Hand-over note, after the visit

The customer makes components for appliance brands on its own part-making and assembly lines. It now wants a finished product of its own to keep those lines busy: a laser-guided robot that vacuums and mops, with a station that charges it and empties it into a bag. Buyers are households with flats, door sills and pets. It will make one version all year, 60,000 sets, and buy in only what is sold as standard.

**Robot**
- It must pass under furniture with 110 mm clear. The body is at most 360 mm across, and at most 3 kg dry, because it is carried between floors.
- It crosses 15 mm door sills and drives at 0.3 m/s on hard floor.
- It runs two hours on a charge, with 13 kPa sealed suction.
- It holds at least 200 ml of water and 250 ml of dust.
- It notices furniture before pushing with more than 5 N.

**Station**
- It takes at most 240 mm of wall and 210 mm of depth, and is at most 300 mm high, so that it fits under a coat rack.
- It runs on 230 V with a CEE 7 plug. Emptying is rated 650 W and 20 kPa.
- It takes the 2.5 litre bag that the customer already sells. The bag fills 153 x 141 x 115 mm. Its card collar is 62 mm wide, 50 mm high and 2.3 mm thick, with a 28 x 26 mm opening.
- Charging and emptying must still work when the robot stops 5 mm to one side.

**Use and rules**
- Indoors, with dust, hair, wet floors and daily running. Owners clean the brush, bin and mop without tools.
- IEC 60335-1 and 60335-2-2 apply, and the laser must be class 1.

**Price**
The shops want to sell the set at 299 euros. That leaves 110 euros for making it, packing excluded.

**Design reasoning**

**What a 3 kg robot has to do**

At the mass limit, with a full tank, the robot weighs about 32 N. If the drive wheels carry nearly all of it, each has 16 N. With soft tyres on a hard floor at a friction of 0.6, they can push with 0.6 x 32 = 19 N.

The hardest moment is a 15 mm sill. A wheel of 34 mm radius touches its edge 28 mm ahead of the axle, so it needs 16 N x 28 mm = 0.45 N m. The heaviest load in the station is air: 20 kPa on the 0.0256 m² inside the lid's seal is 510 N.

**Finding room under 110 mm**

The scanner must see over everything else. From base plate to cap it is 39 mm tall, and on top of the deck, at 78 mm, it would reach 117 mm. It therefore sinks through the deck ahead of centre, and the robot ends at 97 mm.

The rear then belongs to one drawer, with the water tank below and the dust bin above. Separate drawers would need two latches and two sets of guides. The fan stands left of the bin, and the pump lies in a dry corner of the tank. The battery lies across the front, behind the caster.

The robot docks in reverse. Docking nose first would need an emptying duct the length of the robot, past the brush, scanner and battery.

**Getting over the sill**

I design for 17 mm, to keep 2 mm in hand. The bumper's foot is at 17.5 mm. Behind it, a 38° ramp under the nose rides up the edge, and the caster fork's skid continues that slope. If the caster carries 6 N and friction on the skid is 0.3 (17°), the push is 6 x tan(38° + 17°) = 8.6 N, within the 0.6 x 26 = 16 N of grip that the wheels then have.

The floor of the chassis is only 12 mm up, so it can rest on a sill and leave fixed wheels hanging. Each wheel therefore sits on a swinging arm with 27 mm of drop. The arm pivots round its own motor, so the motor's leads hardly move. A spring adds about 7 N at the tyre when the arm is up.

**Three gear stages per wheel**

Brushless wheel motors would last longer, but cost more. A brushed 385 motor gives 0.016 N m at the driver's limit. Two stages of 50:12 would give 0.016 x 17.4 x 0.81 = 0.23 N m, which fails at the sill. Three stages (44:12, 50:12, 48:12) make 61:1 and give 0.71 N m at peak and 0.36 N m rated.

At 9,500 rpm the wheel could turn at 155 rpm. It needs 84 rpm for 0.3 m/s. The last small gear carries 0.20 N m / 4.8 mm = 42 N, or about 35 MPa at the tooth root (5 mm face, module 0.8, form factor 0.3). Acetal yields at about 65 MPa; fatigue is to be tested. Acetal gears run against PA6 gears, since unlike plastics wear less on each other. The axle runs in two sintered bushes.

The 110 euros decide one more thing: the main brush uses the same motor type, pinion and first cluster gear as the wheels.

**Dirt from floor to bin**

The 38 mm roller lies between the wheels in a head that floats 6 mm upward. A rubber bellows joins this moving head to a fixed frame, and foam seals the frame to the bin. Air passes a pleated filter and a bought 35 W blower, then leaves through the side vents. Rubber flaps close the bin's inlet and its emptying port.

**Feeling furniture**

The bumper slides back 4 mm and swings 1.3° to either side. Two springs of 0.16 N/mm are 5 mm compressed at rest and 9 mm at full travel: 2 x 0.16 x 9 = 2.9 N. Four cliff sensors, a wall sensor and a front obstacle sensor cover what the scanner cannot see.

**Docking off centre**

The station's mouth is 46 mm wide and the robot's emptying flap 34 mm, which leaves 6 mm to each side. The charging pads follow the round body at 27.6°, so 6 mm sideways moves a pad 6 x tan 27.6° = 3.1 mm along the plunger. The plungers have 3.5 mm either way.

**A tower for bag and motor**

Side by side, the 153 mm bag and the 104 mm motor need 257 mm, more than the wall space allows. Stacked, with the motor below, they fit in 263 mm. The bag sits in its own ribbed chamber, which takes the suction, while the outer shell stays smooth. The lid has ribs for its 510 N, but a 30 mm strip with one rib, bending alone, would see 35 to 40 MPa, about where ABS yields. How far the crossed ribs relieve it must be worked out, and they must be thickened if that is too little.

**Moulds, and what is bought**

At 60,000 sets nearly every shell and housing is injection moulded in ABS, with 1.8 to 2.6 mm walls and 0.6° draft. Side cores are kept for openings that a straight pull cannot reach. The station's lower shell, front panel and bag chamber are flame-retardant ABS, because they surround the mains parts. The latch and the caster fork are acetal, because they slide on ABS, and tyres are TPU moulded onto the wheels.

Axles, the caster stem and plungers are cold headed, charging pads stamped, foams die-cut and springs coiled. Motors, blower, pump, battery, sensors, ranging module, filter, power supply and screws are bought. Most have no maker's type yet, so it is still to be confirmed that each is sold as standard.

**Leads and power**

The battery is 14.4 V, 3.2 Ah. Main-board plugs sit mostly round its edge, and leads to the wheel arms and brush head have slack. In the station a low partition parts the power supply and mains board from the motor. The plungers get full power only when a docked robot is recognised.

**Building and servicing**

Wheel arms, brush head, scanner and drawer are built separately. The chassis takes the caster, switches, brush head and arms, then the hoods, fan and main board. The upper shell is held 70 mm above while its leads are plugged in, and then closed. Bumper, battery and side brush follow. The station is built upward from its lower shell.

Owners pull out the drawer, peel off the mop cloth, unsnap the brush guard to tilt out the roller, and lift out the bag by its collar. The battery is behind four screws.

**Check against the brief**

- Height 110 mm: met, 97 mm. Body 360 mm: met, 320.4 mm over the drawer's thumb ledge. The soft side brush sweeps further out.
- 3 kg dry: estimated at 2.7 kg, but about 2.9 kg with the doubled pack that the run time needs. That leaves only 0.1 kg, so it is to be weighed with that pack.
- 15 mm sill: the gears give enough torque, 0.71 against 0.45 N m. Wheel and output gear are only pressed onto a smooth axle, though; their hold after creep is to be worked out, and the axle knurled if it falls short. Grip on the edge is to be tested. Friction alone would have to be 28 / 19 = 1.5 there, so the tyre's lugs must hook the edge, and be deepened if they slip. It is missed with the mop fitted, which must come off first. At full drop the wheel spring gives only about 1 N. The mop carrier needs a sloped front edge, with the cloth held on it, to ride up the sill, and the wheel springs more force at the 15 mm of drop that this causes, since a wheel at full drop stops the drives; both are to be worked out, then tested with a wet mop.
- 0.3 m/s: met by the gearing.
- Two hours: 3.2 Ah / 1.6 A mean = 2.0 h with nothing in hand, to be tested. At full suction the blower alone draws 2.4 A, so the run is under 1.3 h: missed at 13 kPa. The pack must double to 6.4 Ah, leaving 6.4 / 2 - 2.4 = 0.8 A for all else, to be measured. That makes the robot about 2.7 + 0.2 = 2.9 kg. Caster, wheel motors and main board hem in the bay, so the four added cells must go right of the bin, and the pump's contacts there must move; fit and balance are to be checked. Recharging at 0.59 A takes over five hours, and then about eleven.
- 13 kPa: met at the blower, with nothing in hand. The value at the floor will be lower, a miss there: a stronger blower must be chosen, its current added to the sum above, and the sealed value measured at the brush.
- Water 200 ml: met, about 320 ml gross. Dust 250 ml: met, 104 x 101 x 32 mm = 336 ml.
- 5 N push: 2.9 N from the springs plus the switch levers, to be tested. Objects lower than 17.5 mm pass under the bumper unfelt. The turret feels nothing: an edge 78 to 97 mm up can get 19 N, a miss. Its guard must yield and trip a switch below 5 N.
- Station 240 x 210 x 300 mm: met. It is 216 mm wide, 182 mm deep over plungers and cord grip, and 264 mm high with the lid at rest.
- 230 V, CEE 7 plug and 650 W: met. 20 kPa at the bag: to be tested.
- Customer's bag: met. The ribs leave it 153 x 141 x 115 mm, and the collar slides into a 2.5 mm groove.
- 5 mm docking error: met, 6 mm.
- Cleaning without tools: met for the roller, bin and mop. The side brush is cleaned in place, since a screw holds it.
- Daily running with dust, hair and wet floors: not shown. Two hours a day are 730 h a year; the brushed motors need a stated life to match, or must become brushless, and the robot an endurance test.
- IEC 60335 and laser class: the rule holds for each laser in the robot, so class 1 modules are specified for both the scanner and the front sensor with its line laser; the set is to be tested. There is no separate stop button; either key or a dropped wheel stops the drives.
- 110 euros: not costed. Brushed motors and the shared gears serve it, and the doubled pack works against it. The set must be costed before moulds are ordered.

The model that follows has none of the changes for battery, blower, sill and turret yet. Each of these, and the missing costing, holds up its release.

design.py (build123d, millimetres) builds the pieces and their assembly, and ends with product, the parts list, where each made piece names the folder of its shop programs. Its other words: bodies: what moves as one, the first standing still; joins: how the copies of a body hold; joints: a tree, each at 0 in the pose drawn; stops: copies that meet at the end of a range; couples: gears, screws, belts and cables; followers: pushed along until they touch; springs: their two ends; cables: drawn only; order: each copy with the way it comes from, and how far; show: about six seconds of the product at work; bends: pressed aside as the other moves; limbs: a latch, tab or flap that bends as part of its piece; yearly: how many are made in a year; spec: the ratings, loads, sizes and flows of such a product; drives: what moves each axis; tools: tool points with their payload. Part 1 of 5:

FILE: design.py
"""Laser-guided vacuum and mop robot, docked at its self-emptying station. The robot faces -y; its left side is +x."""

import functools
import math

from build123d import *


# Mouldings in general
DRAFT = 0.6  # degrees, on every wall along a pull
SHUT_OFF = 4  # degrees, on edges at which one half of the mould shuts on the other
WALL = 2  # shells and floors
THIN = 1.8  # small housings
RIB = 1.2  # ribs, at their root
COVE, SMALL_COVE = 1, 0.5  # radii of inside corners: between walls, and at ribs or where a neighbour lies close
GATE_MARK = 0.5  # the most that stands proud where a gate is torn off
SCREW, PILOT, CLEAR, BOSS = 2.9, 2.3, 3.2, 6  # thread-forming screw, its pilot hole, its clearance hole, its boss
SMALL_SCREW, SMALL_PILOT, SMALL_CLEAR, SMALL_BOSS = 2.2, 1.7, 2.5, 5
PILOT_DEPTH = 8.6
BOARD = 1.6
GASKET, GASKET_GAP = 2.4, 1.7  # foam, and the gap that it is squeezed to
SOFT_GASKET, SOFT_GAP = 3.6, 2.5  # the same at the cassette, whose play takes off 0.5 of the squeeze
RIDGE, RIDGE_W, RIDGE_SLOPE = 0.3, 0.7, 40  # energy director of an ultrasonic weld

# Robot body
BODY_R = 160  # over the bumper's rubbing band
SKIN_R = 158.7  # bumper and shell, at their foot
HEIGHT = 97
UNDER_Z, FLOOR_Z = 12, 14  # both faces of the chassis floor
FLOOR_R = 151.5
DECK_Z, PLATE_Z, TOP_Z = 74, 76, 78  # underside of the deck, underside and face of the top plate
PLATE_R = 147.5
RIM_R, RIM_Z = 152, 78.5  # inner edge and crest of the rim round the top plate
SHELL_Z = 21  # lower edge of the upper shell
SEAM_Y, SEAM_SLOPE, SEAM_GAP = 27.5, 1 / 3, 7  # slanted seam behind the bumper, at the shell's lower edge
VENT_ROWS, VENT_TOP, VENT_PITCH, VENT_HIGH = 7, 63, 5.2, 2
VENT_COLUMNS = (18, 40), (45, 67)  # behind the seam
FIELD_X, FIELD_Y, FIELD_W, FIELD_R, FIELD_STEP = 69.5, -59, 32, 6, 0.15  # polished fields of the top plate
KEY_L = 21
SHELL_SCREWS = [(s * x, y) for s in (1, -1) for x, y in ((73, -121), (141, 14), (92, 117))]
SHELL_BOSS_Z = 66
PLATE_HOOKS, PLATE_PEGS = ((40, -122), (126, -50), (130, 38), (40, 122)), ((50, 20), (-50, 20))  # the hooks on both sides
PEG, PEG_Z, BEAM_L = 3, 71.6, 30
PAD_ANGLE, PAD_Z, PAD_W, PAD_H, PAD_T, PAD_LEG = 27.6, 46, 14, 12, 0.38, 6  # charging pads, each side of the rear
PAD_R = SKIN_R - 0.2
PAD_X = 73
EYE_Z, EYE_D = 60, 5  # docking receivers above the pads

# Bumper
SILL = 17  # the threshold that the robot climbs: the whole bumper passes over it
STRIP_Z, STRIP_R = SILL + 0.5, 153.5
BUMPER_Z, BUMPER_TOP = STRIP_Z + WALL, 77.5
BUMPER_TRAVEL, BUMPER_YAW = 4, 1.3  # straight back, and degrees to either side when a flank is hit
BAND_Z, BAND_END = 23, 1.5
GUIDE_Z, GUIDE_TOP, GUIDE_R = BUMPER_Z + 0.3, BUMPER_Z + 0.3 + WALL, 149  # raised guides of the chassis, between strip and lugs
RAMP_Y, RAMP = -141.5, 38  # foot and slope of the ramp under the nose, which the caster's fork continues
BUMPER_SCREWS = [(s * x, y) for s in (1, -1) for x, y in ((58, -131), (116, -84), (143.5, -15))]
BUMPER_SPRING_X, BUMPER_SPRING_Y = BUMPER_SCREWS[0][0], BUMPER_SCREWS[0][1] + 4
LUG_FOOT = GUIDE_TOP + 0.05
LUG_Z = LUG_FOOT + 10
BUMPER_SPRING_Z, BUMPER_SPRING_D, BUMPER_SPRING_L = LUG_Z - 1.5, 6, 18
SPIGOT_D, SPIGOT_SEAT, LOBE_W = 7.4, LUG_FOOT - WALL, 10.4  # spigots of the strip, the seat of the screw's head in them, and the lobes that carry them
WINDOW_Z, WINDOW_W, WINDOW_H, WINDOW_R = 46, 74, 38, 6
WINDOW_BLEND, WINDOW_STEPS = 1.2, 3  # round its mouth, and in its sill
PANE_Y, PANE_W, PANE_H, PANE_MID = -147.5, 60, 26, 31
BUMP_SWITCH = (42, -118)
FINGER_X = 46.5
SWITCH_HINGE, SWITCH_PRESSED, SWITCH_T, SWITCH_PITCH = (-5.4, 5.3), 6.1, 5.8, 6.5  # 13 x 6 microswitch, from its holes
SWITCH_PEG, SWITCH_PILOT, BUMP_SWITCH_Z = 1.9, 1.6, 23  # each sits on one peg, under one 2 mm screw
SIDE_EYE_Y, SIDE_EYE_Z, SIDE_EYE = -60, 44, (22, 11)  # wall sensor and its window, on the right

# Scanner
TURRET = (0, -62)
TURRET_D, TURRET_HOLE, TURRET_DISC = 66, 73, 60
SLIT_Z = 79.5, 88
TRAY_Z, TRAY_R = 69, 47  # sunk tray of the deck
SCANNER_EAR_R, GUARD_EAR_T = 41, 1.6
SCANNER_Z, SCANNER_BEARING_Z, ROTOR_Z = 58, 61.5, 68
BELT_Z, BELT_D, BELT_BIG, BELT_SMALL, BELT_SPAN, BELT_ANGLE = 64.5, 1.5, 54, 9, 44, 135
LENS_Z, LENS_X = 83.5, 11
CODE_R, CODE_TEETH, CODE_TOOTH, INDEX_TOOTH = 20, 15, 4.4, 2  # ring that passes the light barrier

# Wheel modules
AXLE_Y, WHEEL_R, WHEEL_W, WHEEL_X = 5, 34, 18, 111
WHEEL_RIM_R, TREAD_R, TREAD_LUGS = 30, 32.2, 20
STAGES = (0.5, 12, 44), (0.6, 12, 50), (0.8, 12, 48)  # module, teeth of pinion and wheel
TOOTH_SHIFT, BACKLASH = 0.35, 0.12
SPANS = [m * (a + b) / 2 for m, a, b in STAGES]
GEAR_X = SPANS[0], SPANS[0] + SPANS[1]  # the two cluster gears, from the motor
ARM_L = sum(SPANS)
PIVOT_Y = AXLE_Y - ARM_L
ARM_X, ARM_SWING = 93.7, 29  # motor's seat, and the drop in degrees
CASE_H, COVER_H = 14.5, 16.3  # rim of a gear case and face of its cover, from the motor's seat
PLANE_A, PLANE_B, FACE_W = 4, 8.8, 4  # the two planes of the gears
GEAR_SEAT, GEAR_TOP = 2.8, 13.6  # thrust faces in case and cover
PIN_Z, PIN_L = 1, 14  # gear pins, in blind holes at both ends
ARM_ENDS = 17, 22.8  # radii at motor and axle
ARM_SCREWS = (-13, 0), (40, 18), (40, -18)
SLEEVE_D, PIVOT_D = 32, 7  # the two journals of an arm
AXLE_D, AXLE_SEAT_D, AXLE_STEP, AXLE_END = 4.97, 4.6, 19.4, 32.5
HORN_T, HORN_H, HOOK_H = 5, 38, 35
HOOK_EYE, HOOK_WEB, HOOK_GRIP = 1.6, 2.4, 2  # eye for a spring's hook, the web that has it, and what the hook encloses of that web
WELL_X = ARM_X - 0.6, 114, 130.5  # inner faces of a wheel well: inboard, at the pivot pin, outboard
WELL_Y = -70, -38, 41
ROOF_Z = 58
HOOD_SCREWS = (103, -77.5), (123, -46.5), (138.5, 32)
WHEEL_SPRING_X, WHEEL_SPRING_D, ANCHOR_Y = 97, 6, 30
LIFT_SWITCH = (106.9, PIVOT_Y + 24.9)
MOTOR_D, MOTOR_L, MOTOR_SHAFT, MOTOR_BOSS, MOTOR_SCREW_R = 27.7, 37.8, 2.3, 10, 8  # 385 can motor

# Caster
CASTER_Y, CASTER_TRAIL, CASTER_R, CASTER_W, FORK_D = -126, 5, 9, 12.6, 32
CASTER_SLOT = CASTER_W + 2 * GATE_MARK  # between the fork's cheeks
CASTER_HOLE = 1.97  # grips a 2 mm pin, whose knurled end stays in the left cheek
FORK_Z, FORK_WAIST, FORK_ROOF, FORK_TOP, STEM_D, STEM_TOP, CLIP_Z = 3.5, 13, 19.5, 26, 4, 39.5, 37.1

# Main brush
ROLLER_Y, ROLLER_R, ROLLER_X, ROLLER_L = 14, 19, -6, 148
CORE_D, CORE_BORE, GROOVE_R, BLADE_SLANT, PLUG_FLANGE = 22, 16.4, 9.2, 2.5, 1.2
HEAD_X, HEAD_Z, HEAD_HALF = (-85, 72), 5, 23.1
FLOAT_Y, FLOAT_Z, FLOAT_X, FLOAT_LUG = -36, 20, 36, 3.5
FLOAT_DROP, FLOAT_SWING = 1.2, 7  # degrees below and above a level floor
BRUSH_MOTOR = (-17, 47)  # y, z
IDLER_TEETH, BRUSH_TEETH, BRUSH_GEAR_ANGLE, IDLER_GATE = 36, 26, -15, (4, 0)
BRUSH_CASE_SCREWS = (-12.6, 0), (39, -17), (10, -24)  # in the gear case, from the motor
HEAD_LUGS = (-13, 21), (28, 55)  # y, z of the screws that hold the gear case
THROAT_X, THROAT_W, THROAT_Y, THROAT_Z, THROAT_H = -4, 60, 39, 45, 12
BELLOWS_NECK, BELLOWS_LIP, BELLOWS_GROOVE = 1, 1.8, 2.2  # the bellows buttons into the housing's wall
GUARD_HOOKS, GUARD_CATCH, HEAD_STOPS = (-50, 46), 10.5, (-70, 58)
GUARD_HOOK_W, GUARD_FACE = 8, HEAD_HALF + 1  # root of a latch, and its inner face from the roller's axis
FRAME_Y, FRAME_W, FRAME_Z = (44.3, 45.9), 82, 33  # the throat frame
RETAINER_SCREWS = (-30, -44.5), (30, -44.5)

# Side brush
SIDE_BRUSH, TUFT_R, TUFT_ANGLE, TUFT_Z = (-89, -95), 84, 171, 7
SIDE_EAR_R, SIDE_EAR_ANGLE, SIDE_EAR_Z = 16.5, 47, 23

# Battery, boards and sensors
BATTERY_Y, BATTERY_SIZE, BAY_ROOF = -86.9, (134, 37, 19), 34
COVER_SCREWS = [(s * x, y) for s in (1, -1) for x, y in ((28, -112.5), (30, -61))]
COVER_CUP, COVER_CUP_Z = 9, 18
CONTACTS, BATTERY_CONTACTS = (12, 6), (61, BATTERY_Y)  # size of a contact block, and the place of the battery's
CONTACT_POLES, CONTACT_TAIL, PAD_TAIL = (-4, 0, 4), 6.2, 4.4
MAIN_BOARD_Z, MAIN_BOARD_Y = 44, (-130, -68)
MAIN_BOARD_SCREWS = [(x, y) for x in (-60, 60) for y in (-100, -74)]
KEY_BOARD_X, KEY_BOARD_Z, KEY_BOARD_SCREWS = -80, 66.4, (-84, -34)
KEY_WELL_Z, KEY_BAR_X = 73, -58.5
CLIFFS = (30, -134, 0), (-30, -134, 0), (134, -49, 90), (-134, -49, 90)  # x, y, turn
CLIFF_SIZE = 16, 8, 10
FRONT_SENSOR_Y, FRONT_SENSOR_Z, FRONT_SENSOR_SCREWS = -136.5, 36, ((-12, -129), (12, -129))
SPEAKER = (88, -94)

# Cassette and fan
BAY_X, BAY_Y, SHELF_Z = 114, 48, 34
BIN_X, BIN_TOP, RAIL_Z = 62.4, 68.5, 66.6
CASSETTE_R, TANK_TOP, BIN_Z = 158.2, 31.4, 33.2
BIN_Y, BIN_FOOT = BAY_Y + 0.5, BIN_Z + RIDGE
BIN_LEAD = 2.4, 12  # across and along the ramps at its front corners
FILTER_X, FILTER_Y, FILTER_T = 50, (54, 132), 10
PORT_W, PORT_H, PORT_Z, PORT_Y = 30, 16, 44, 156.6
PORT_BAR, PORT_FLAP = 1.6, 1.5  # a bar backs the flap against the robot's own suction
LATCH_Y, LATCH_FLOOR, LATCH_TOP, LATCH_TRAVEL = 150.2, 55.3, 64.9, 3
LATCH_Z, LATCH_SIZE, LATCH_PLAY = LATCH_FLOOR + LATCH_TRAVEL, (24, 7.6), 0.15
BARB_W, BARB_Y, BARB_TOP = 10, (152.7, 155.95), 73.4
THUMB_W, THUMB_T, THUMB_Y = 18, 1.8, BODY_R + 0.4
KEEPER_W, KEEPER_T, KEEPER_SCREWS = 39, 1.6, ((16, LATCH_Y), (-16, LATCH_Y))
LEDGE_Z = BIN_TOP - GASKET_GAP
LID_HOOKS, LID_HOOK_W, LID_CATCH_Z = ((-46, 51.1, -1), (36, 51.1, -1), (-40, 148.4, 1), (40, 148.4, 1)), 8, 58.5  # x, y of the recess, way out
FILL, PUMP, PUMP_PADS = (88, 82), (-92, 64), (-88, 76)
DRIPS, MOP_PEGS = ((-40, 72), (40, 72)), ((-60, 112), (60, 112))
MOP_PEG_D, MAGNET_D, MAGNET_T, MAGNET_Z = 9, 6, 2, 15.6  # the magnets meet at that height
FAN, FAN_D, FAN_Z, FAN_H, INTAKE_W = (96, 82), 58, 48.3, 24, 39
FAN_SCREWS, FAN_EAR_Z = ((76, 111), (129.5, 76)), 56
FAN_RPM, EXHAUST_ANGLE = 58000, 19.7  # the second places the foam behind the vents

# Station
STATION_W, STATION_D, STATION_H, STATION_Y = 216, 160, 263, 155
STATION_CORNERS = 36, 18  # left, right
STATION_WALL, FOOT_H = 2.6, 1.5
RECESS_Z, SPLIT_Z, RIM_FOOT = 109.5, 130, 256
RECESS_STEP, PANEL_X, PANEL_Y = 3.5, 83, 167
LID_X, RIM_FLOOR, LID_Z, LID_RIB_Z = -88, 254, 255.7, 252.4
BEACON_W, BEACON_Z, BEACON_BULGE = 80, (64, 107), 4
LAMP_Z, LAMP_HOLE = 119, 3.1
GRILLE_Y, GRILLE_Z, GRILLE_PITCH, GRILLE_COUNT, GRILLE_SLOT = 207, 37, (7.5, 8.1), (11, 7), (1.8, 4.2)
STATION_FLOOR = FOOT_H + STATION_WALL
STATION_FEET = (-66, 184), (70, 178), (-66, 292), (70, 298)
STATION_POSTS = (-92, 200), (92, 186), (-92, 274), (92, 297)
PANEL_SCREWS = {12: ((-74, 187), (74, 187)), 102: ((-61, 177), (61, 177))}  # by the height of their lugs
PLUNGER_X, PLUNGER_D, PLUNGER_TRAVEL = 75, 6, 3.5  # they reach a robot that docks 6 off the middle
RISER, RISER_D, DUCT_W, DUCT_Z = (-79, 236), 34, 36, (34, 54)
MOUTH_W, MOUTH_Y = 46, 177  # the duct's mouth leaves the robot's flap 6 to either side
DUCT_SCREWS, ELBOW_SCREWS = ((27, 196), (-79, 260)), ((-82, 210), (-82, 262))
SUCTION, SUCTION_D, SUCTION_Z = (42, 248), 104, (12, 120)
CHAMBER_Z, CHAMBER_INSET, BAG_X, SPOUT_Z = 132.4, 3.2, -57, 222
BAG_INSET, CHAMBER_RIB, CHAMBER_RIB_PITCH, RIM_LIP_Z, RIM_LIP_GAP = 9.6, 3.4, 20, 245, 0.25
SUPPLY, MAINS_BOARD, STATION_BOARD_Z = (-42, 232), (-42, 281), 11
BEACON_BOARD_Z, BEACON_BOARD_BACK, BEACON_SCREWS = 85, -16, (-46, 46)
BEAM_X, BEAM_Z, BEAM_SLIT, BEAM_H = 20, BEACON_BOARD_Z + 1, 1.2, 24  # the three emitters and their apertures
CORD, MAINS_PLUG = (-30, 42), (-20, 400, 18.3)  # x, z in the back wall, and where the plug lies


# Outlines and features that the mouldings share

ON_FLOOR = Align.CENTER, Align.CENTER, Align.MIN
HANGING = Align.CENTER, Align.CENTER, Align.MAX


def lean(height, draft=DRAFT):
    """How far a drafted wall leans over a height."""
    return height * math.tan(math.radians(draft))


def polar(radius, angle, centre=(0, 0)):
    return centre[0] + radius * math.cos(math.radians(angle)), centre[1] + radius * math.sin(math.radians(angle))


def poly(*points):
    face = Face(Wire.make_polygon(points))
    return face if face.normal_at().Z > 0 else Face(Wire.make_polygon(points[::-1]))


def rect(x0, x1, y0, y1, r=0):
    face = poly((x0, y0), (x1, y0), (x1, y1), (x0, y1))
    return face.fillet_2d(r, face.vertices()) if r else face


def tile(width, height, at=(0, 0), r=0):
    return rect(at[0] - width / 2, at[0] + width / 2, at[1] - height / 2, at[1] + height / 2, r)


def disc(d, at=(0, 0)):
    return Face(Wire.make_circle(d / 2, Plane(origin=(*at, 0))))


def discs(d, places):
    return [disc(d, at) for at in places]


def hull(*circles):
    """The outline of a band drawn anticlockwise round circles (x, y, r)."""
    pairs = list(zip(circles, circles[1:] + circles[:1]))
    ways = [math.degrees(math.atan2(b[1] - a[1], b[0] - a[0]) - math.acos((a[2] - b[2]) / math.dist(a[:2], b[:2]))) for a, b in pairs]
    edges = []
    for (a, b), before, way in zip(pairs, ways[-1:] + ways, ways):
        middle = before + (way - before) % 360 / 2
        edges.append(Edge.make_three_point_arc(*(polar(a[2], t, a) for t in (before, middle, way))))
        edges.append(Edge.make_line(polar(a[2], way, a), polar(b[2], way, b)))
    return Face(Wire(edges))


def slot(a, b, width):
    return hull((*a, width / 2), (*b, width / 2))


def prism(outline, z0, z1, draft=DRAFT, plane=Plane.XY):
    """An extrusion that has its outline's size at z0 and leans in toward z1."""
    face = outline.faces()[0]
    solid = Solid.extrude(face.moved(Location((0, 0, z0))), (0, 0, z1 - z0))
    if draft:
        sides = [f for f in solid.faces() if abs(f.normal_at().Z) < 1e-6]
        solid = solid.draft(sides, Plane(origin=(0, 0, z0), z_dir=(0, 0, z1 - z0)), draft)
    return solid.moved(plane.location)


def pad(outlines, z0, z1, draft=DRAFT, plane=Plane.XY, mode=Mode.ADD):
    """Extrudes one outline, or a list of them, onto the piece."""
    outlines = outlines if isinstance(outlines, list) else [outlines]
    add([prism(face, z0, z1, draft, plane) for outline in outlines for face in outline.faces()], mode=mode)


def pocket(outlines, z0, z1, draft=DRAFT, plane=Plane.XY):
    """Cuts from the mouth at z0 to the floor at z1."""
    pad(outlines, z0, z1, draft, plane, Mode.SUBTRACT)


def cove(radius=COVE, among=None):
    """Rounds the sharp inside corners that the last feature has left on the piece, or those among these edges."""
    piece, sides = Compound(solids()), [(edge, face) for face in faces() for edge in face.edges()]

    def is_notch(edge):
        normals = [face.normal_at(edge @ 0.5) for side, face in sides if side.is_same(edge)]
        return normals[0].dot(normals[-1]) < 0.6 and piece.is_inside(edge @ 0.5 + (normals[0] - normals[-1]) * 0.05)

    fillet((among or edges(Select.LAST)).filter_by(is_notch), radius)


def longer(length):
    return lambda edge: edge.length > length


def ridge(band, root, way=1):
    """The energy director of a weld. A seam is drawn as it is laid together, on the ridge's crest; the horn sinks it by 0.2"""
    pad(band, root, root + way * RIDGE, RIDGE_SLOPE)


def holes(d, places, z0, z1, plane=Plane.XY):
    pocket(discs(d, places), z0, z1, 0, plane)


def bosses(places, root, tip, d=BOSS, pilot=PILOT, depth=PILOT_DEPTH):
    """Screw bosses with their pilot holes."""
    pad(discs(d, places), root, tip)
    pocket(discs(pilot + lean(depth), places), tip, tip + math.copysign(depth, root - tip))


def posts(places, under, tip, d=BOSS):
    """Tall screw bosses, cored from beneath the floor that they stand on."""
    bosses(places, under + 1, tip, d + 2 * lean(tip - under))
    pocket(discs(d - 2.6 + 2 * lean(tip - under), places), under, tip - PILOT_DEPTH - 1.4)


def studs(places, root, tip):
    """Seats of microswitches: a boss with a peg, and outboard of it a boss for the screw."""
    pad(discs(4.4, [switch_hole(at, way) for at in places for way in (1, -1)]), root, tip, 0)
    pad(discs(SWITCH_PEG, [switch_hole(at, -1) for at in places]), tip, tip + 4, 0)
    holes(SWITCH_PILOT, [switch_hole(at, 1) for at in places], tip, tip - 5.2)


def switch_hole(at, way):
    return at[0] + way * math.copysign(SWITCH_PITCH / 2, at[0]), at[1]


def turned(*points, rounds=()):
    """A solid of revolution about z from its half section (r, z); rounds: (index of a corner, radius)."""
    face = poly(*points)
    for k, radius in rounds:
        face = face.fillet_2d(radius, [face.vertices().sort_by_distance(points[k])[0]])
    return Solid.revolve(Plane.XZ * face, 360, Axis.Z)


def lofted(*levels):
    """A ruled solid through outlines at heights."""
    return Solid.make_loft([Pos(0, 0, z) * outline.faces()[0].outer_wire() for outline, z in levels], True)


def handed(outline, side):
    """An outline of the robot's left side (1) as it lies on either side."""
    return outline if side > 0 else outline.mirror(Plane.YZ)


def both(outline):
    return [outline, handed(outline, -1)]


def mirrored(places):
    return [(s * x, y) for s in (1, -1) for x, y in places]


def pitch_r(module, teeth):
    return module * teeth / 2


def gear_outline(module, teeth, shift):
    """Involute teeth of 20 degrees; one tooth points along +x."""
    pressure, pitch = math.radians(20), pitch_r(module, teeth)
    base, root, tip = pitch * math.cos(pressure), pitch - module * (1.25 - shift), pitch + module * (0.95 + shift)
    thick = module * (math.pi / 2 + 2 * shift * math.tan(pressure)) - BACKLASH / 2

    def half(r):
        roll = math.acos(min(base / r, 1))
        return math.degrees(thick / 2 / pitch + math.tan(pressure) - pressure - math.tan(roll) + roll)

    radii, edges = (root, (root + tip) / 2, tip), []
    for k in range(teeth):
        turn = 360 * k / teeth
        rise, fall = ([polar(r, turn + way * half(r)) for r in radii] for way in (-1, 1))
        edges += [Edge.make_three_point_arc(*rise), Edge.make_line(rise[2], fall[2]), Edge.make_three_point_arc(*fall[::-1])]
        edges.append(Edge.make_line(fall[0], polar(root, turn + 360 / teeth - half(root))))
    return Face(Wire(edges))


def meshed(turn, teeth, other_teeth, way=0):
    """The turn at which a gear that lies in direction `way` meshes with one that stands at `turn`."""
    return way + 180 - 180 / other_teeth - (turn - way) * teeth / other_teeth


# The robot's shells

def seam_y(z):
    return SEAM_Y - (z - SHELL_Z) * SEAM_SLOPE


def ahead_of_seam(gap=0):
    return prism(poly((-200, 0), (seam_y(0) - gap, 0), (seam_y(90) - gap, 90), (-200, 90)), -200, 200, 0, Plane.YZ)


def shell_body():
    """The upper shell's outer form, all round."""
    crest = SKIN_R - lean(RIM_Z - SHELL_Z)
    return turned((0, SHELL_Z), (SKIN_R, SHELL_Z), (crest, RIM_Z), (RIM_R, RIM_Z), (PLATE_R + 1, PLATE_Z), (0, PLATE_Z), rounds=[(2, 2.5), (3, 2)])


def shell_room():
    inside, under_rim = SKIN_R - WALL, RIM_Z - WALL
    return turned((0, SHELL_Z), (inside, SHELL_Z), (inside - lean(under_rim - SHELL_Z), under_rim), (RIM_R + 0.6, under_rim), (PLATE_R + 1.6, DECK_Z), (0, DECK_Z), rounds=[(2, COVE)])


def pad_plane(side):
    """Stands on the robot's axis; z points out through a charging pad, y up."""
    way = polar(1, 90 - side * PAD_ANGLE)
    return Plane(origin=(0, 0, 0), x_dir=(-way[1], way[0], 0), z_dir=(*way, 0))


def vent_outlines():
    rows = [VENT_TOP - k * VENT_PITCH for k in range(VENT_ROWS)]
    return [slot((seam_y(z) + a, z), (seam_y(z) + b, z), VENT_HIGH) for z in rows for a, b in VENT_COLUMNS]


def scanner_ears(centre=(0, 0)):
    return [polar(SCANNER_EAR_R, a, centre) for a in range(0, 360, 90)]


KEY_YS = FIELD_Y - FIELD_W / 4, FIELD_Y + FIELD_W / 4


def make_upper_shell():
    key_well = rect(-FIELD_X - KEY_L - 0.7, KEY_BAR_X + 3.5, FIELD_Y - 19, FIELD_Y + 19, 2)
    key_screws = [(KEY_BOARD_X, y) for y in KEY_BOARD_SCREWS]
    with BuildPart() as shell:
        add(shell_body())
        add(shell_room(), mode=Mode.SUBTRACT)
        add(ahead_of_seam() - prism(disc(2 * PLATE_R), 0, 90, 0), mode=Mode.SUBTRACT)  # the bumper takes the front half
        pocket(rect(-BAY_X, BAY_X, 80, 170), SHELL_Z, SHELF_Z)  # mouth for the tank
        pocket(rect(-BIN_X - 4.8, BIN_X + 4.8, 120, 170), SHELF_Z, BIN_TOP + 2.5)  # mouth for the bin
        pocket(vent_outlines(), SKIN_R, 120, plane=Plane.YZ)  # exhaust
        pocket(both(tile(8.4, PAD_H + 0.1, (PAD_X, PAD_Z))) + discs(EYE_D + 0.1, mirrored([(PAD_X, EYE_Z)])), -BODY_R, -130, 0, Plane.XZ)  # for the charging pads and docking receivers
        pad(disc(2 * TRAY_R + 2 * WALL, TURRET), DECK_Z, TRAY_Z)  # tray of the scanner
        cove()
        pocket(disc(2 * TRAY_R, TURRET), PLATE_Z, TRAY_Z + WALL)
        cove()
        holes(TURRET_D - 2, [TURRET], TRAY_Z, PLATE_Z)
        holes(CLEAR, scanner_ears(TURRET), TRAY_Z, PLATE_Z)
        pad(offset(key_well, THIN, mode=Mode.PRIVATE), DECK_Z, KEY_WELL_Z - WALL, 0)  # well of the keys
        pocket(key_well, PLATE_Z, KEY_WELL_Z, 0)
        pocket(tile(17, 28, (KEY_BOARD_X, FIELD_Y), 2), KEY_WELL_Z, KEY_BOARD_Z, 0)
        holes(2, [(KEY_BAR_X, y) for y in KEY_YS], KEY_WELL_Z, KEY_BOARD_Z)
        bosses(key_screws, DECK_Z, KEY_BOARD_Z + BOARD, SMALL_BOSS, SMALL_PILOT, 6.2)
        bosses(SHELL_SCREWS, PLATE_Z, SHELL_BOSS_Z)
        slots = [rect(x + a, x + b, y - BEAM_L / 2, y + BEAM_L / 2, 0.5) for x, y in PLATE_HOOKS for a, b in ((-2, 0.1), (1.5, 2.9))]
        pocket([face for outline in slots for face in both(outline)], DECK_Z, PLATE_Z, 0)  # they leave springy beams, on which the top plate snaps
        holes(PEG + 0.3, PLATE_PEGS, DECK_Z, PLATE_Z)
        pad([rect(x - 0.7, x + 0.7, -8, 42) for x in (-60, 60)] + [rect(-60, 60, 41, 42.4), rect(-60, 60, -9, -7.6)], DECK_Z, DECK_Z - 3, 0)  # ribs over the brush head
        pad([tile(1.6, 8, (THROAT_X + x, 31)) for x in (-20, 20)], DECK_Z, HEAD_STOP_Z)  # upper stop of the brush head
    return shell.part


def field_outline(x1, grow=0):
    """A field of the top plate, from its rounded inner end out to x1."""
    face = rect(FIELD_X - grow, x1 + grow, FIELD_Y - FIELD_W / 2 - grow, FIELD_Y + FIELD_W / 2 + grow)
    return face.fillet_2d(FIELD_R + grow, face.vertices().group_by(Axis.X)[0])


def make_top_plate():
    with BuildPart() as plate:
        add(turned((0, PLATE_Z), (PLATE_R, PLATE_Z), (PLATE_R, TOP_Z), (0, TOP_Z), rounds=[(2, 0.8)]))
        holes(TURRET_HOLE, [TURRET], PLATE_Z, TOP_Z)
        pocket(both(field_outline(BODY_R)), TOP_Z, TOP_Z - FIELD_STEP, 0)  # the step that ends the satin texture
        pocket(handed(field_outline(FIELD_X + KEY_L, 0.3), -1), TOP_Z, PLATE_Z, 0)
        pad(discs(PEG, PLATE_PEGS), PLATE_Z, PEG_Z)
        for x, y in PLATE_HOOKS:
            section = poly((x - 1.6, PLATE_Z), (x - 1.5, PEG_Z), (x - 0.2, PEG_Z), (x + 0.7, DECK_Z - 0.9), (x + 0.7, DECK_Z - 0.4), (x, DECK_Z), (x, PLATE_Z))
            hook = prism(section, -170, 170, 0, Plane.XZ) & prism(tile(10, 6, (x, y)), PLATE_Z, PEG_Z)
            add([hook, hook.mirror(Plane.YZ)])
    return plate.part


def make_key_pad():
    """Two keys, each on a springy arm from a common bar."""
    skirt_z = KEY_WELL_Z + 1
    caps = handed(field_outline(FIELD_X + KEY_L), -1) - tile(200, 1, (-100, FIELD_Y))
    rooms = handed(field_outline(FIELD_X + KEY_L, -RIB), -1) - tile(200, 1 + 2 * RIB, (-100, FIELD_Y))
    with BuildPart() as keys:
        pad(caps, skirt_z, TOP_Z)
        pocket(rooms, skirt_z, TOP_Z - 1.4)
        pad(discs(2.4, [(KEY_BOARD_X, y) for y in KEY_YS]), TOP_Z - 1, KEY_BOARD_Z + BOARD + 4.5)  # stems over the switches
        pad([rect(-FIELD_X - 1, KEY_BAR_X, y - 3, y + 1) for y in (KEY_YS[0] + 2, KEY_YS[1])], skirt_z, skirt_z + 1, 0)
        pad(tile(5, 26, (KEY_BAR_X, FIELD_Y), 1), KEY_WELL_Z, PLATE_Z, 0)
        pad(discs(1.8, [(KEY_BAR_X, y) for y in KEY_YS]), KEY_WELL_Z, KEY_WELL_Z - WALL, 0)
    return keys.part


def guard_room():
    """The core that forms the turret guard's inside and, where it meets the cavity, its slit."""
    r = TURRET_D / 2
    return turned((0, TRAY_Z), (r + 0.7, TRAY_Z), (r + 0.4, SLIT_Z[0]), (r, SLIT_Z[1]), (0, SLIT_Z[1]))


def make_turret_guard():
    r, foot, (low, high) = TURRET_D / 2, TRAY_Z + WALL, SLIT_Z
    with BuildPart() as guard:
        add(turned((r - WALL, high), (r, high), (r - 0.2, HEIGHT), (TURRET_DISC / 2 + 0.3, HEIGHT), (TURRET_DISC / 2 + 0.3, HEIGHT - 1.4),
                   (0, HEIGHT - 1.4), (0, HEIGHT - 3), (r - WALL - 0.1, HEIGHT - 3), rounds=[(2, 1.5), (7, COVE)]))  # cap
        add(turned((r + 0.6, foot), (r + 2.6, foot), (r + 2.5, low), (r + 0.4, low), rounds=[(2, 0.8)]))  # ring
        post = prism(poly((r - 2.2, foot + 6), (r + 1.6, foot + 6), (r + 1.6, low), (r - 0.1, high + 1), (r - 1.9, high + 1)), -3, 3, 0, Plane.XZ)
        post &= prism(tile(20, 5.2, (r, 0)), foot + 6, high + 1)
        add([post.rotate(Axis.Z, a) for a in (-90, 30, 150)])
        pad([slot(polar(r + 4.4, a), at, 7.4) for a, at in zip(range(0, 360, 90), scanner_ears())], foot, foot + GUARD_EAR_T, 0)  # ears
        holes(CLEAR, scanner_ears(), foot, foot + WALL)
        holes(4, [(0, 0)], HEIGHT - 3, HEIGHT)  # takes the gate mark under the disc
    return guard.part


def make_turret_disc():
    with BuildPart() as top:
        add(turned((0, 0), (TURRET_DISC / 2, 0), (TURRET_DISC / 2, 1.4), (0, 1.4), rounds=[(2, 0.4)]))
    return top.part


def bumper_room():
    inside, under = SKIN_R - WALL, BUMPER_TOP - WALL
    return turned((0, BUMPER_Z), (inside, BUMPER_Z), (inside - lean(under - BUMPER_Z), under), (0, under))


def ribbed_bumper_room():
    """The room between the ribs that tie the lugs to the wall, with coves at their roots"""
    under, (end_x, end_y) = BUMPER_TOP - WALL, BUMPER_SCREWS[2]
    ties = [rect(x - RIB, x + RIB, -BODY_R, y) for x, y in BUMPER_SCREWS[:2]] + [rect(end_x, BODY_R, end_y - RIB, end_y + RIB)]
    ties.append(rect(FINGER_X - RIB, FINGER_X + RIB, -BODY_R, BUMP_SWITCH[1] - SWITCH_PRESSED - BUMPER_TRAVEL + 0.5))  # works a switch
    plan = (disc(2 * (SKIN_R - WALL - lean(under - BUMPER_Z))) - [face for tie in ties for face in both(tie)]).face()
    plan = plan.fillet_2d(0.7, [corner for corner in plan.vertices() if math.hypot(corner.X, corner.Y) > RIM_R and corner.Y < end_y + 2 * RIB])
    room = prism(plan, under, LUG_FOOT, -DRAFT)
    return room.fillet(SMALL_COVE, room.edges().group_by(Axis.Z)[-1]) + (bumper_room() & prism(tile(400, 400), BUMPER_Z, LUG_FOOT, 0))


def bumper_opening():
    return prism(disc(2 * RIM_R), BUMPER_TOP, LUG_Z, SHUT_OFF)


def window_outline(depth, grow=0):
    """The funnel of the front window, from its mouth (depth 0) to the pane (1)."""
    width, height = WINDOW_W + (PANE_W - WINDOW_W) * depth, WINDOW_H + (PANE_H - WINDOW_H) * depth
    return tile(width + 2 * grow, height + 2 * grow, (0, WINDOW_Z), WINDOW_R - 2 * depth + grow)


def funnel(grow):
    return Plane.XZ * lofted((window_outline(1, grow), -PANE_Y), (window_outline(0, grow), SKIN_R - 3), (window_outline(-0.1, grow), BODY_R + 1))


def window_steps():
    """Steps in the window's sill, which catch stray light."""
    deep, rise, foot = (SKIN_R - 3 + PANE_Y) / WINDOW_STEPS, (WINDOW_H - PANE_H) / 2 / WINDOW_STEPS, WINDOW_Z - PANE_H / 2
    stairs = [rect(PANE_Y - (k + 1) * deep, PANE_Y, foot - (k + 2) * rise, foot - (k + 0.5) * rise) for k in range(WINDOW_STEPS - 1)]
    return [prism(stair, 4 - PANE_W / 2, PANE_W / 2 - 4, 0, Plane.YZ) & funnel(0.5) for stair in stairs]


def make_bumper():
    crest = SKIN_R - lean(BUMPER_TOP - BUMPER_Z)
    form = turned((0, BUMPER_Z), (SKIN_R, BUMPER_Z), (crest, BUMPER_TOP), (0, BUMPER_TOP), rounds=[(2, 2.5)])
    band = turned((RIM_R, BUMPER_Z), (BODY_R, BUMPER_Z), (BODY_R - 0.1, BAND_Z), (SKIN_R - 0.5, BAND_Z + 1.6), (RIM_R, BAND_Z + 1.6))
    spring_y = BUMPER_SCREWS[0][1]
    with BuildPart() as bumper:
        add(form)
        add(funnel(0), mode=Mode.SUBTRACT)
        skin = bumper.faces().filter_by(GeomType.CONE).sort_by(SortBy.AREA)[-1]
        fillet([edge for edge in skin.edges() if edge.bounding_box().max.Y < PANE_Y], WINDOW_BLEND)
        add(band & prism(rect(-170, 170, -170, BAND_END), BUMPER_Z, 30))
        add(ribbed_bumper_room() - funnel(THIN), mode=Mode.SUBTRACT)
        add(bumper_opening() - funnel(THIN), mode=Mode.SUBTRACT)
        add(ahead_of_seam(SEAM_GAP), mode=Mode.INTERSECT)
        add(window_steps())
        pad(discs(SMALL_BOSS + 0.6, BUMPER_SCREWS) + both(rect(BUMPER_SPRING_X - 3.4, BUMPER_SPRING_X + 3.4, spring_y + 1.2, BUMPER_SPRING_Y)), LUG_Z, LUG_FOOT)
        pad(both(rect(BUMPER_SPRING_X - 0.7, BUMPER_SPRING_X + 0.7, BUMPER_SPRING_Y - 1, BUMPER_SPRING_Y + 4)), LUG_Z - 3, LUG_Z, 0)  # tongues in the springs
        pocket(discs(SMALL_PILOT + lean(PILOT_DEPTH), BUMPER_SCREWS), LUG_FOOT, LUG_FOOT + PILOT_DEPTH)
        pocket(tile(*SIDE_EYE, (SIDE_EYE_Y, SIDE_EYE_Z), 3), -BODY_R, -136, plane=Plane.YZ)  # wall sensor's window
    return bumper.part


def strip_lobes():
    """The left lobes of the strip: the front two run forward to its ring, the last one outward."""
    (x0, y0), (x1, y1), (x2, y2) = BUMPER_SCREWS[:3]
    return slot((x0, y0), (x0, -BODY_R), LOBE_W), slot((x1, y1), (x1, -BODY_R), LOBE_W), slot((x2, y2), (BODY_R, y2), LOBE_W)


def make_bumper_strip():
    lip_r, lip_z = SKIN_R - WALL - 0.3, GUIDE_TOP - 0.3
    band = turned((SKIN_R - WALL, STRIP_Z), (BODY_R - 0.3, STRIP_Z), (BODY_R, BUMPER_Z - 0.6), (BODY_R, BUMPER_Z), (SKIN_R - WALL, BUMPER_Z))  # foot of the rubbing band
    with BuildPart() as strip:
        add(turned((STRIP_R, STRIP_Z), (SKIN_R - 1, STRIP_Z), (SKIN_R, BUMPER_Z - 0.6), (SKIN_R, BUMPER_Z), (lip_r, BUMPER_Z), (lip_r - 0.3, lip_z), (STRIP_R + 0.8, lip_z), (STRIP_R, BUMPER_Z)))
        add(band & prism(rect(-170, 170, -170, BAND_END), 0, BAND_Z))
        add(ahead_of_seam(SEAM_GAP), mode=Mode.INTERSECT)
        pad([lobe & disc(2 * STRIP_R + 2) for left in strip_lobes() for lobe in both(left)], STRIP_Z, BUMPER_Z)
        pad(discs(SPIGOT_D, BUMPER_SCREWS), BUMPER_Z, LUG_FOOT)
        pocket(discs(SPIGOT_D - 2.8, BUMPER_SCREWS), STRIP_Z, SPIGOT_SEAT)
        holes(SMALL_CLEAR, BUMPER_SCREWS, STRIP_Z, LUG_FOOT)
    return strip.part


def make_front_window():
    """Infrared-passing pane with a raised middle field; z points forward."""
    with BuildPart() as window:
        pad(tile(PANE_W + 3.6, PANE_H + 3.6, r=5.5), -1.5, 0, 0)
        pad(tile(PANE_MID, PANE_H - 2, r=0.8), 0, 1.5, 0)
        pocket(tile(PANE_MID - 3, PANE_H - 5), -1.5, 0, 0)
    return window.part


# The station's shells

def station_plan(inset, left=0, front=0):
    """The station's outline, drawn in all round by inset, and further at the left or the front."""
    x, y0, y1 = STATION_W / 2 - inset, STATION_Y + inset + front, STATION_Y + STATION_D - inset
    face = rect(left - x, x, y0, y1)
    for way, radius in zip((0, -1), STATION_CORNERS):
        face = face.fillet_2d(radius - inset, face.vertices().group_by(Axis.X)[way])
    return face


def taper(z):
    """The shells narrow downward from the rim."""
    return lean(RIM_FOOT - z)


def grille_outlines():
    (columns, rows), (across, up), (wide, high) = GRILLE_COUNT, GRILLE_PITCH, GRILLE_SLOT
    places = [(GRILLE_Y + i * across / 2, GRILLE_Z + (k + i % 2 / 2) * up) for i in range(2 * columns - 1) for k in range(rows - i % 2)]
    return [slot((y, z - (high - wide) / 2), (y, z + (high - wide) / 2), wide) for y, z in places]


def board_screws(centre, across, along):
    return [(centre[0] + x * across / 2, centre[1] + y * along / 2) for x in (-1, 1) for y in (-1, 1)]


SUPPLY_SCREWS, MAINS_SCREWS = board_screws(SUPPLY, 63, 33), board_screws(MAINS_BOARD, 54, 40)[::3]
BACK_Y = STATION_Y + STATION_D - taper(CORD[1])


def lower_shell_room():
    upper = prism(station_plan(taper(SPLIT_Z) + STATION_WALL), SPLIT_Z, RECESS_Z + STATION_WALL)
    lower = prism(station_plan(taper(SPLIT_Z) + STATION_WALL, front=RECESS_STEP), SPLIT_Z, STATION_FLOOR)
    return upper + lower


def gate_relief():
    """A notch in the floor's front edge, for the gate mark of the front panel"""
    return prism(tile(8, 8, (0, PANEL_Y)), STATION_FLOOR, STATION_FLOOR - GATE_MARK, 0)


def make_lower_shell():
    with BuildPart() as shell:
        pad(station_plan(taper(SPLIT_Z)), SPLIT_Z, RECESS_Z)
        pad(station_plan(taper(RECESS_Z), front=RECESS_STEP), RECESS_Z, FOOT_H)
        add(lower_shell_room(), mode=Mode.SUBTRACT)
        cove(among=shell.edges(Select.LAST).group_by(Axis.Z)[0])
        pocket(rect(-PANEL_X - 0.3, PANEL_X + 0.3, STATION_Y, PANEL_Y), FOOT_H, RECESS_Z)  # opening for the front panel
        add(gate_relief(), mode=Mode.SUBTRACT)
        pocket(station_plan(taper(SPLIT_Z) + 1.2), SPLIT_Z, SPLIT_Z - 2, 0)  # lap for the upper shell
        pocket(grille_outlines(), STATION_W / 2 + 1, STATION_W / 2 - 6, plane=Plane.YZ)
        holes(LAMP_HOLE, [(0, LAMP_Z)], -STATION_Y, -STATION_Y - 5, Plane.XZ)
        pocket(disc(11.1, CORD) & tile(12, 10, CORD), -BACK_Y - 1, 4 - BACK_Y, 0, Plane.XZ)  # for a strain relief bush 11.1 x 10
        pad(discs(16, STATION_POSTS), STATION_FLOOR, SPLIT_Z - 2)  # hollow columns that carry the bag chamber
        cove()
        pocket(discs(12.6, STATION_POSTS), FOOT_H, SPLIT_Z - 4)
        holes(CLEAR, STATION_POSTS, SPLIT_Z - 4, SPLIT_Z - 2)
        back, top = PANEL_Y + WALL + 0.1, DUCT_Z[1] + 4
        wedge = prism(poly((back - 1, STATION_FLOOR), (back + 21, STATION_FLOOR), (back + 4, top), (back - 1, top)), -50, 50, 0, Plane.YZ)
        add([prism(fin, STATION_FLOOR, top) & wedge for fin in both(rect(40.8, 43.2, back, back + 22))])  # fins that back the front panel
        cove(among=shell.edges(Select.LAST).filter_by(longer(10)))
        posts(DUCT_SCREWS, FOOT_H, DUCT_Z[0] - THIN)
        (foot_z, foot_screws), (head_z, head_screws) = PANEL_SCREWS.items()  # the front panel is screwed at all four corners
        bosses(foot_screws, STATION_FLOOR, foot_z)
        pad(discs(11.6, head_screws), STATION_FLOOR, head_z - PILOT_DEPTH - 1.4)
        cove()
        bosses(head_screws, head_z - PILOT_DEPTH - 2, head_z, BOSS + 0.6)
        pocket(discs(8.4, head_screws), FOOT_H, head_z - PILOT_DEPTH - 3.4)
        bosses(SUPPLY_SCREWS + MAINS_SCREWS, STATION_FLOOR, STATION_BOARD_Z, depth=8.3)
        pad(discs(4.4, board_screws(MAINS_BOARD, 58, 44)[1:3]), STATION_FLOOR, STATION_BOARD_Z)  # rests of the mains board's free corners
        pad(disc(48, SUCTION) - disc(44, SUCTION), STATION_FLOOR, SUCTION_Z[0] + 6)  # seat of the motor's cushion
        pad(rect(-4.2, -2, 214, 306), STATION_FLOOR, 30)  # partition of the mains wiring
        cove(SMALL_COVE, shell.edges().filter_by(longer(80)).filter_by_position(Axis.Z, STATION_FLOOR - 0.1, STATION_FLOOR + 0.1))
        pad([slot(polar(23.5, a, SUCTION), polar(44, a, SUCTION), 1.6) for a in range(0, 360, 45)], STATION_FLOOR, STATION_FLOOR + 6)
    return shell.part


def make_station_shell():
    """The upper shell: a sleeve with a flange that the bag chamber clamps."""
    with BuildPart() as shell:
        pad(station_plan(0), RIM_FOOT - RIDGE, SPLIT_Z + 0.5)
        pad(station_plan(taper(SPLIT_Z) + 1.35), SPLIT_Z + 0.5, SPLIT_Z - 2, 0)  # spigot, which leaves a shadow line
        pocket(station_plan(STATION_WALL), RIM_FOOT, CHAMBER_Z - WALL)
        cove()
        ridge(station_plan(1.4) - station_plan(1.4 + RIDGE_W), RIM_FOOT - RIDGE)
        opening = station_plan(12) + disc(RISER_D + 8, RISER) - discs(14, STATION_POSTS)
        pocket(opening, CHAMBER_Z - WALL, SPLIT_Z - 2, 0)
        holes(BOSS + 1, STATION_POSTS, CHAMBER_FLOOR, SPLIT_Z - 2)
    return shell.part


def rim_opening(grow=0):
    return station_plan(9 - grow, left=LID_X + STATION_W / 2 - 1)


def make_top_rim():
    reach, foot, middle = LID_X + STATION_W / 2 - 9, RIM_FLOOR - WALL, STATION_Y + STATION_D / 2
    scoop = lofted((station_plan(2.6), STATION_H), (station_plan(2.8), STATION_H - 1), (station_plan(2.9, left=reach / 2), RIM_FOOT + 1.5), (station_plan(4.4, left=reach), RIM_FLOOR))
    arrow = poly((-103.4, middle), (-101, middle - 2), (-101, middle + 2))
    ribs = [tile(STATION_W, RIB, (0, middle + k * CHAMBER_RIB_PITCH)) for k in range(-2, 3)]
    wall = CHAMBER_INSET + STATION_WALL + RIM_LIP_GAP - STATION_W / 2
    bracket = poly((wall, foot), (wall + lean(4, 2), foot - 4), (wall + 1.5, RIM_LIP_Z), (wall + 8, RIM_LIP_Z), (LID_X + 7, foot))
    with BuildPart() as rim:
        pad(station_plan(0), RIM_FOOT, STATION_H)
        fillet(rim.edges().group_by(Axis.Z)[-1], 0.8)
        pad(station_plan(STATION_WALL + 0.1), RIM_FOOT, foot)
        add(scoop, mode=Mode.SUBTRACT)  # for the fingers that lift the lid
        add(prism(arrow, RIM_FOOT + 1, STATION_H) - scoop.moved(Pos(0, 0, 0.4)))
        cores = (station_plan(4.2) & rect(-110, -97, STATION_Y + 17, STATION_Y + STATION_D - 17)) - ribs
        add([prism(core, foot, RIM_FOOT + 1.5) - scoop.moved(Pos(0, 0, -2.6)) for core in cores.faces()], mode=Mode.SUBTRACT)  # cored between the ribs
        pocket(rim_opening(), RIM_FLOOR, foot, 0)
        lip = (chamber_plan(STATION_WALL + RIM_LIP_GAP) - chamber_plan(STATION_WALL + RIM_LIP_GAP + WALL)) & rect(STATION_CORNERS[0] - STATION_W / 2, 120, 0, 400)
        pad(lip, foot, RIM_LIP_Z, 2)  # stands inside the bag chamber, and holds its walls against the suction
        add([prism(rib, foot, RIM_LIP_Z) & prism(bracket, -400, 0, 0, Plane.XZ) for rib in ribs])  # under the scoop, ribs hold the wall and carry the lid's ledge
    return rim.part


def lid_plan(inset):
    return station_plan(3.1 + inset, left=LID_X + STATION_W / 2 - 3.1)

def make_station_lid():
    under = STATION_H - STATION_WALL
    with BuildPart() as lid:
        pad(lid_plan(0), under, STATION_H, 0)
        fillet(lid.edges().group_by(Axis.Z)[-1], 0.6)
        pad(lid_plan(2) - lid_plan(4), under, LID_Z)  # skirt on the seal
        ribs = [rect(x - 0.7, x + 0.7, STATION_Y, STATION_Y + STATION_D) for x in range(-52, 90, 30)] + [rect(-120, 120, y - 0.7, y + 0.7) for y in range(190, 290, 30)]
        pad([rib & rim_opening(-0.6) for rib in ribs], under, LID_RIB_Z)  # they carry the suction
    return lid.part


PANEL = Plane.XZ.offset(-PANEL_Y)  # the front panel's face: x right, y up, z toward the robot
PLUNGER_TIP = PANEL_Y - math.sqrt((PAD_R + PAD_T + PLUNGER_D / 2) ** 2 - PLUNGER_X ** 2)  # centre of its ball end, ahead of the panel
PLUNGERS = (PLUNGER_X, PAD_Z), (-PLUNGER_X, PAD_Z)
PLUNGER_SEAT, PLUNGER_BACK = 12, -11


def make_front_panel():
    low, high = STATION_FLOOR + 0.1, RECESS_Z - 0.2
    side = PANEL_X - lean(high - low)
    face = poly((-PANEL_X, low), (PANEL_X, low), (side, high), (-side, high))
    side_beam = rect(BEAM_X, BEACON_W / 2 - 4, BEAM_Z - BEAM_H / 2, BEAM_Z + BEAM_H / 2, 1)
    with BuildPart() as panel:
        pad(face, -WALL, 5)
        pocket(poly((THIN - PANEL_X, low - 1), (PANEL_X - THIN, low - 1), (side - THIN, high - THIN), (THIN - side, high - THIN)), 5, 0, 2)
        cove(SMALL_COVE)
        pocket([tile(BEAM_SLIT, BEAM_H, (0, BEAM_Z)), *both(side_beam)], 0, -WALL, 0)  # a slit for the middle beam; the side beams shine only outward from their emitters
        pad(both(tile(1.6, BEAM_H + 4, (BEAM_X / 2, BEAM_Z))), -WALL, BEACON_BOARD_BACK + 2.5)  # they keep each emitter from its neighbour's aperture
        cove(SMALL_COVE)
        pocket(rect(-MOUTH_W / 2 - 2, MOUTH_W / 2 + 2, DUCT_Z[0] - 2, DUCT_Z[1] + 2), 0, -WALL, 0)
        pad(discs(13.4, PLUNGERS), 0, PLUNGER_SEAT + 4)  # guides of the charging plungers
        pad(discs(13.4, PLUNGERS), -WALL, PLUNGER_BACK)
        cove(SMALL_COVE)
        pocket(discs(10, PLUNGERS), PLUNGER_BACK, PLUNGER_SEAT)
        holes(PLUNGER_D + 0.25, PLUNGERS, PLUNGER_SEAT, PLUNGER_SEAT + 4)
        bosses([(x, BEACON_BOARD_Z) for x in BEACON_SCREWS], -WALL, BEACON_BOARD_BACK, SMALL_BOSS, SMALL_PILOT, 12)
        for z, places in PANEL_SCREWS.items():  # lugs with closed eyes
            for x, y in places:
                pad(tile(10, WALL + 2 * lean(y - PANEL_Y - WALL), (x, z + WALL / 2)), -WALL, PANEL_Y - y - 5)
                cove()
                holes(CLEAR, [(x, PANEL_Y - y)], 1 - z, -z - WALL - 1, Plane.XZ)
    return panel.part


def make_beacon_window():
    """A bowed infrared-passing pane, in the front panel's frame."""
    def bow(inset):
        half, rise = BEACON_W / 2 - inset, BEACON_BULGE + 1.5 - inset
        arc = Edge.make_three_point_arc((-BEACON_W / 2 - 1, 1.5 - inset), (0, rise), (BEACON_W / 2 + 1, 1.5 - inset))
        section = Face(Wire([arc, *Wire.make_polygon([arc @ 1, (BEACON_W / 2 + 1, -3), (-BEACON_W / 2 - 1, -3), arc @ 0], close=False).edges()]))
        return prism(section, -120, 0, 0, Plane.XZ) & prism(rect(-half, half, BEACON_Z[0] + inset, BEACON_Z[1] - inset, 2.5 - inset), 0, 8, 1)

    with BuildPart() as window:
        add(bow(0))
        add(bow(1.5), mode=Mode.SUBTRACT)
    return window.part


# Chassis

def well_outline(grow=0):
    """The left wheel well: narrow beside the motor, wide round the wheel."""
    (x0, x1, x2), (y0, y1, y2) = WELL_X, WELL_Y
    return poly((x0 - grow, y0 - grow), (x1 + grow, y0 - grow), (x1 + grow, y1 - grow), (x2 + grow, y1 - grow), (x2 + grow, y2 + grow), (x0 - grow, y2 + grow))


def saddles(side, beyond=0.6):
    """The two journals of a wheel arm, as cutters."""
    spans = (SLEEVE_D + 0.4, WELL_X[0]), (PIVOT_D + 0.3, WELL_X[1] + WALL)
    return [prism(disc(d, (PIVOT_Y, WHEEL_R)), side * (x - 4), side * (x + beyond), 0, Plane.YZ) for d, x in spans]


def bay_outline(grow=0):
    return tile(BATTERY_SIZE[0] + 1 + 2 * grow, BATTERY_SIZE[1] + 0.6 + 2 * grow, (0, BATTERY_Y), 0.8 + grow)


def cover_outline(grow=0):
    return bay_outline(1 + grow) + [slot(at, (at[0], BATTERY_Y), COVER_CUP + 2 * grow) for at in COVER_SCREWS]


def chassis_bowl(inset=0):
    """The chassis' rear flares from the floor up to the inside of the upper shell."""
    r, foot = SKIN_R - WALL - 0.4 - inset, FLOOR_R - inset * 0.6
    return turned((0, UNDER_Z + inset), (foot, UNDER_Z + inset), (foot, FLOOR_Z + 0.1), (r, SHELL_Z), (r - lean(DECK_Z - SHELL_Z, SHUT_OFF), DECK_Z), (0, DECK_Z))


def behind_seam(top):
    """The stretch of the chassis that has the flare."""
    return prism(rect(-200, 200, SEAM_Y + 2, 200), UNDER_Z, top, SHUT_OFF)


def cassette_bay():
    return prism(rect(-BAY_X, BAY_X, BAY_Y, 200), UNDER_Z, SHELF_Z)


def side_ears(centre=(0, 0)):
    return [polar(SIDE_EAR_R, SIDE_EAR_ANGLE + a, centre) for a in (0, 120, 240)]


def cliff_taper():
    """A cliff sensor's window and its two clips narrow upward alike."""
    return prism(tile(30, 6), UNDER_Z, FLOOR_Z + CLIFF_SIZE[2] + 2, SHUT_OFF)


def cliff_cores():
    """The steel that rises through each cliff sensor's window, up to the barbs of its clips."""
    core = prism(tile(CLIFF_SIZE[0] + 0.4, CLIFF_SIZE[1]), UNDER_Z, FLOOR_Z + CLIFF_SIZE[2] + 0.1) & cliff_taper()
    return [Pos(x, y) * Rot(0, 0, turn) * core for x, y, turn in CLIFFS]


def under_ramp(rise=0):
    """All that lies below the slope on which a sill lifts the nose."""
    return prism(poly(*[(RAMP_Y - (z - UNDER_Z) / math.tan(math.radians(RAMP)), z + rise) for z in (0, 30)], (-BODY_R - 10, 30 + rise), (-BODY_R - 10, rise)), -52, 52, 0, Plane.YZ)


def bumper_sway(at):
    """How far a spigot of the bumper moves across and back: the bumper yaws about a point between its two front spigots."""
    (front_x, front_y), yaw = BUMPER_SCREWS[0], math.radians(BUMPER_YAW)
    return (at[1] - front_y) * yaw, BUMPER_TRAVEL + (abs(at[0]) - front_x) * yaw


def guide_outlines(grow=0):
    """The rooms in which the strip's four front lobes float."""
    rooms = []
    for x, y in BUMPER_SCREWS[:2]:
        across, back = (way + LOBE_W / 2 + 0.6 + grow for way in bumper_sway((x, y)))
        rooms += both(rect(x - across, x + across, -BODY_R, y + back))
    return rooms
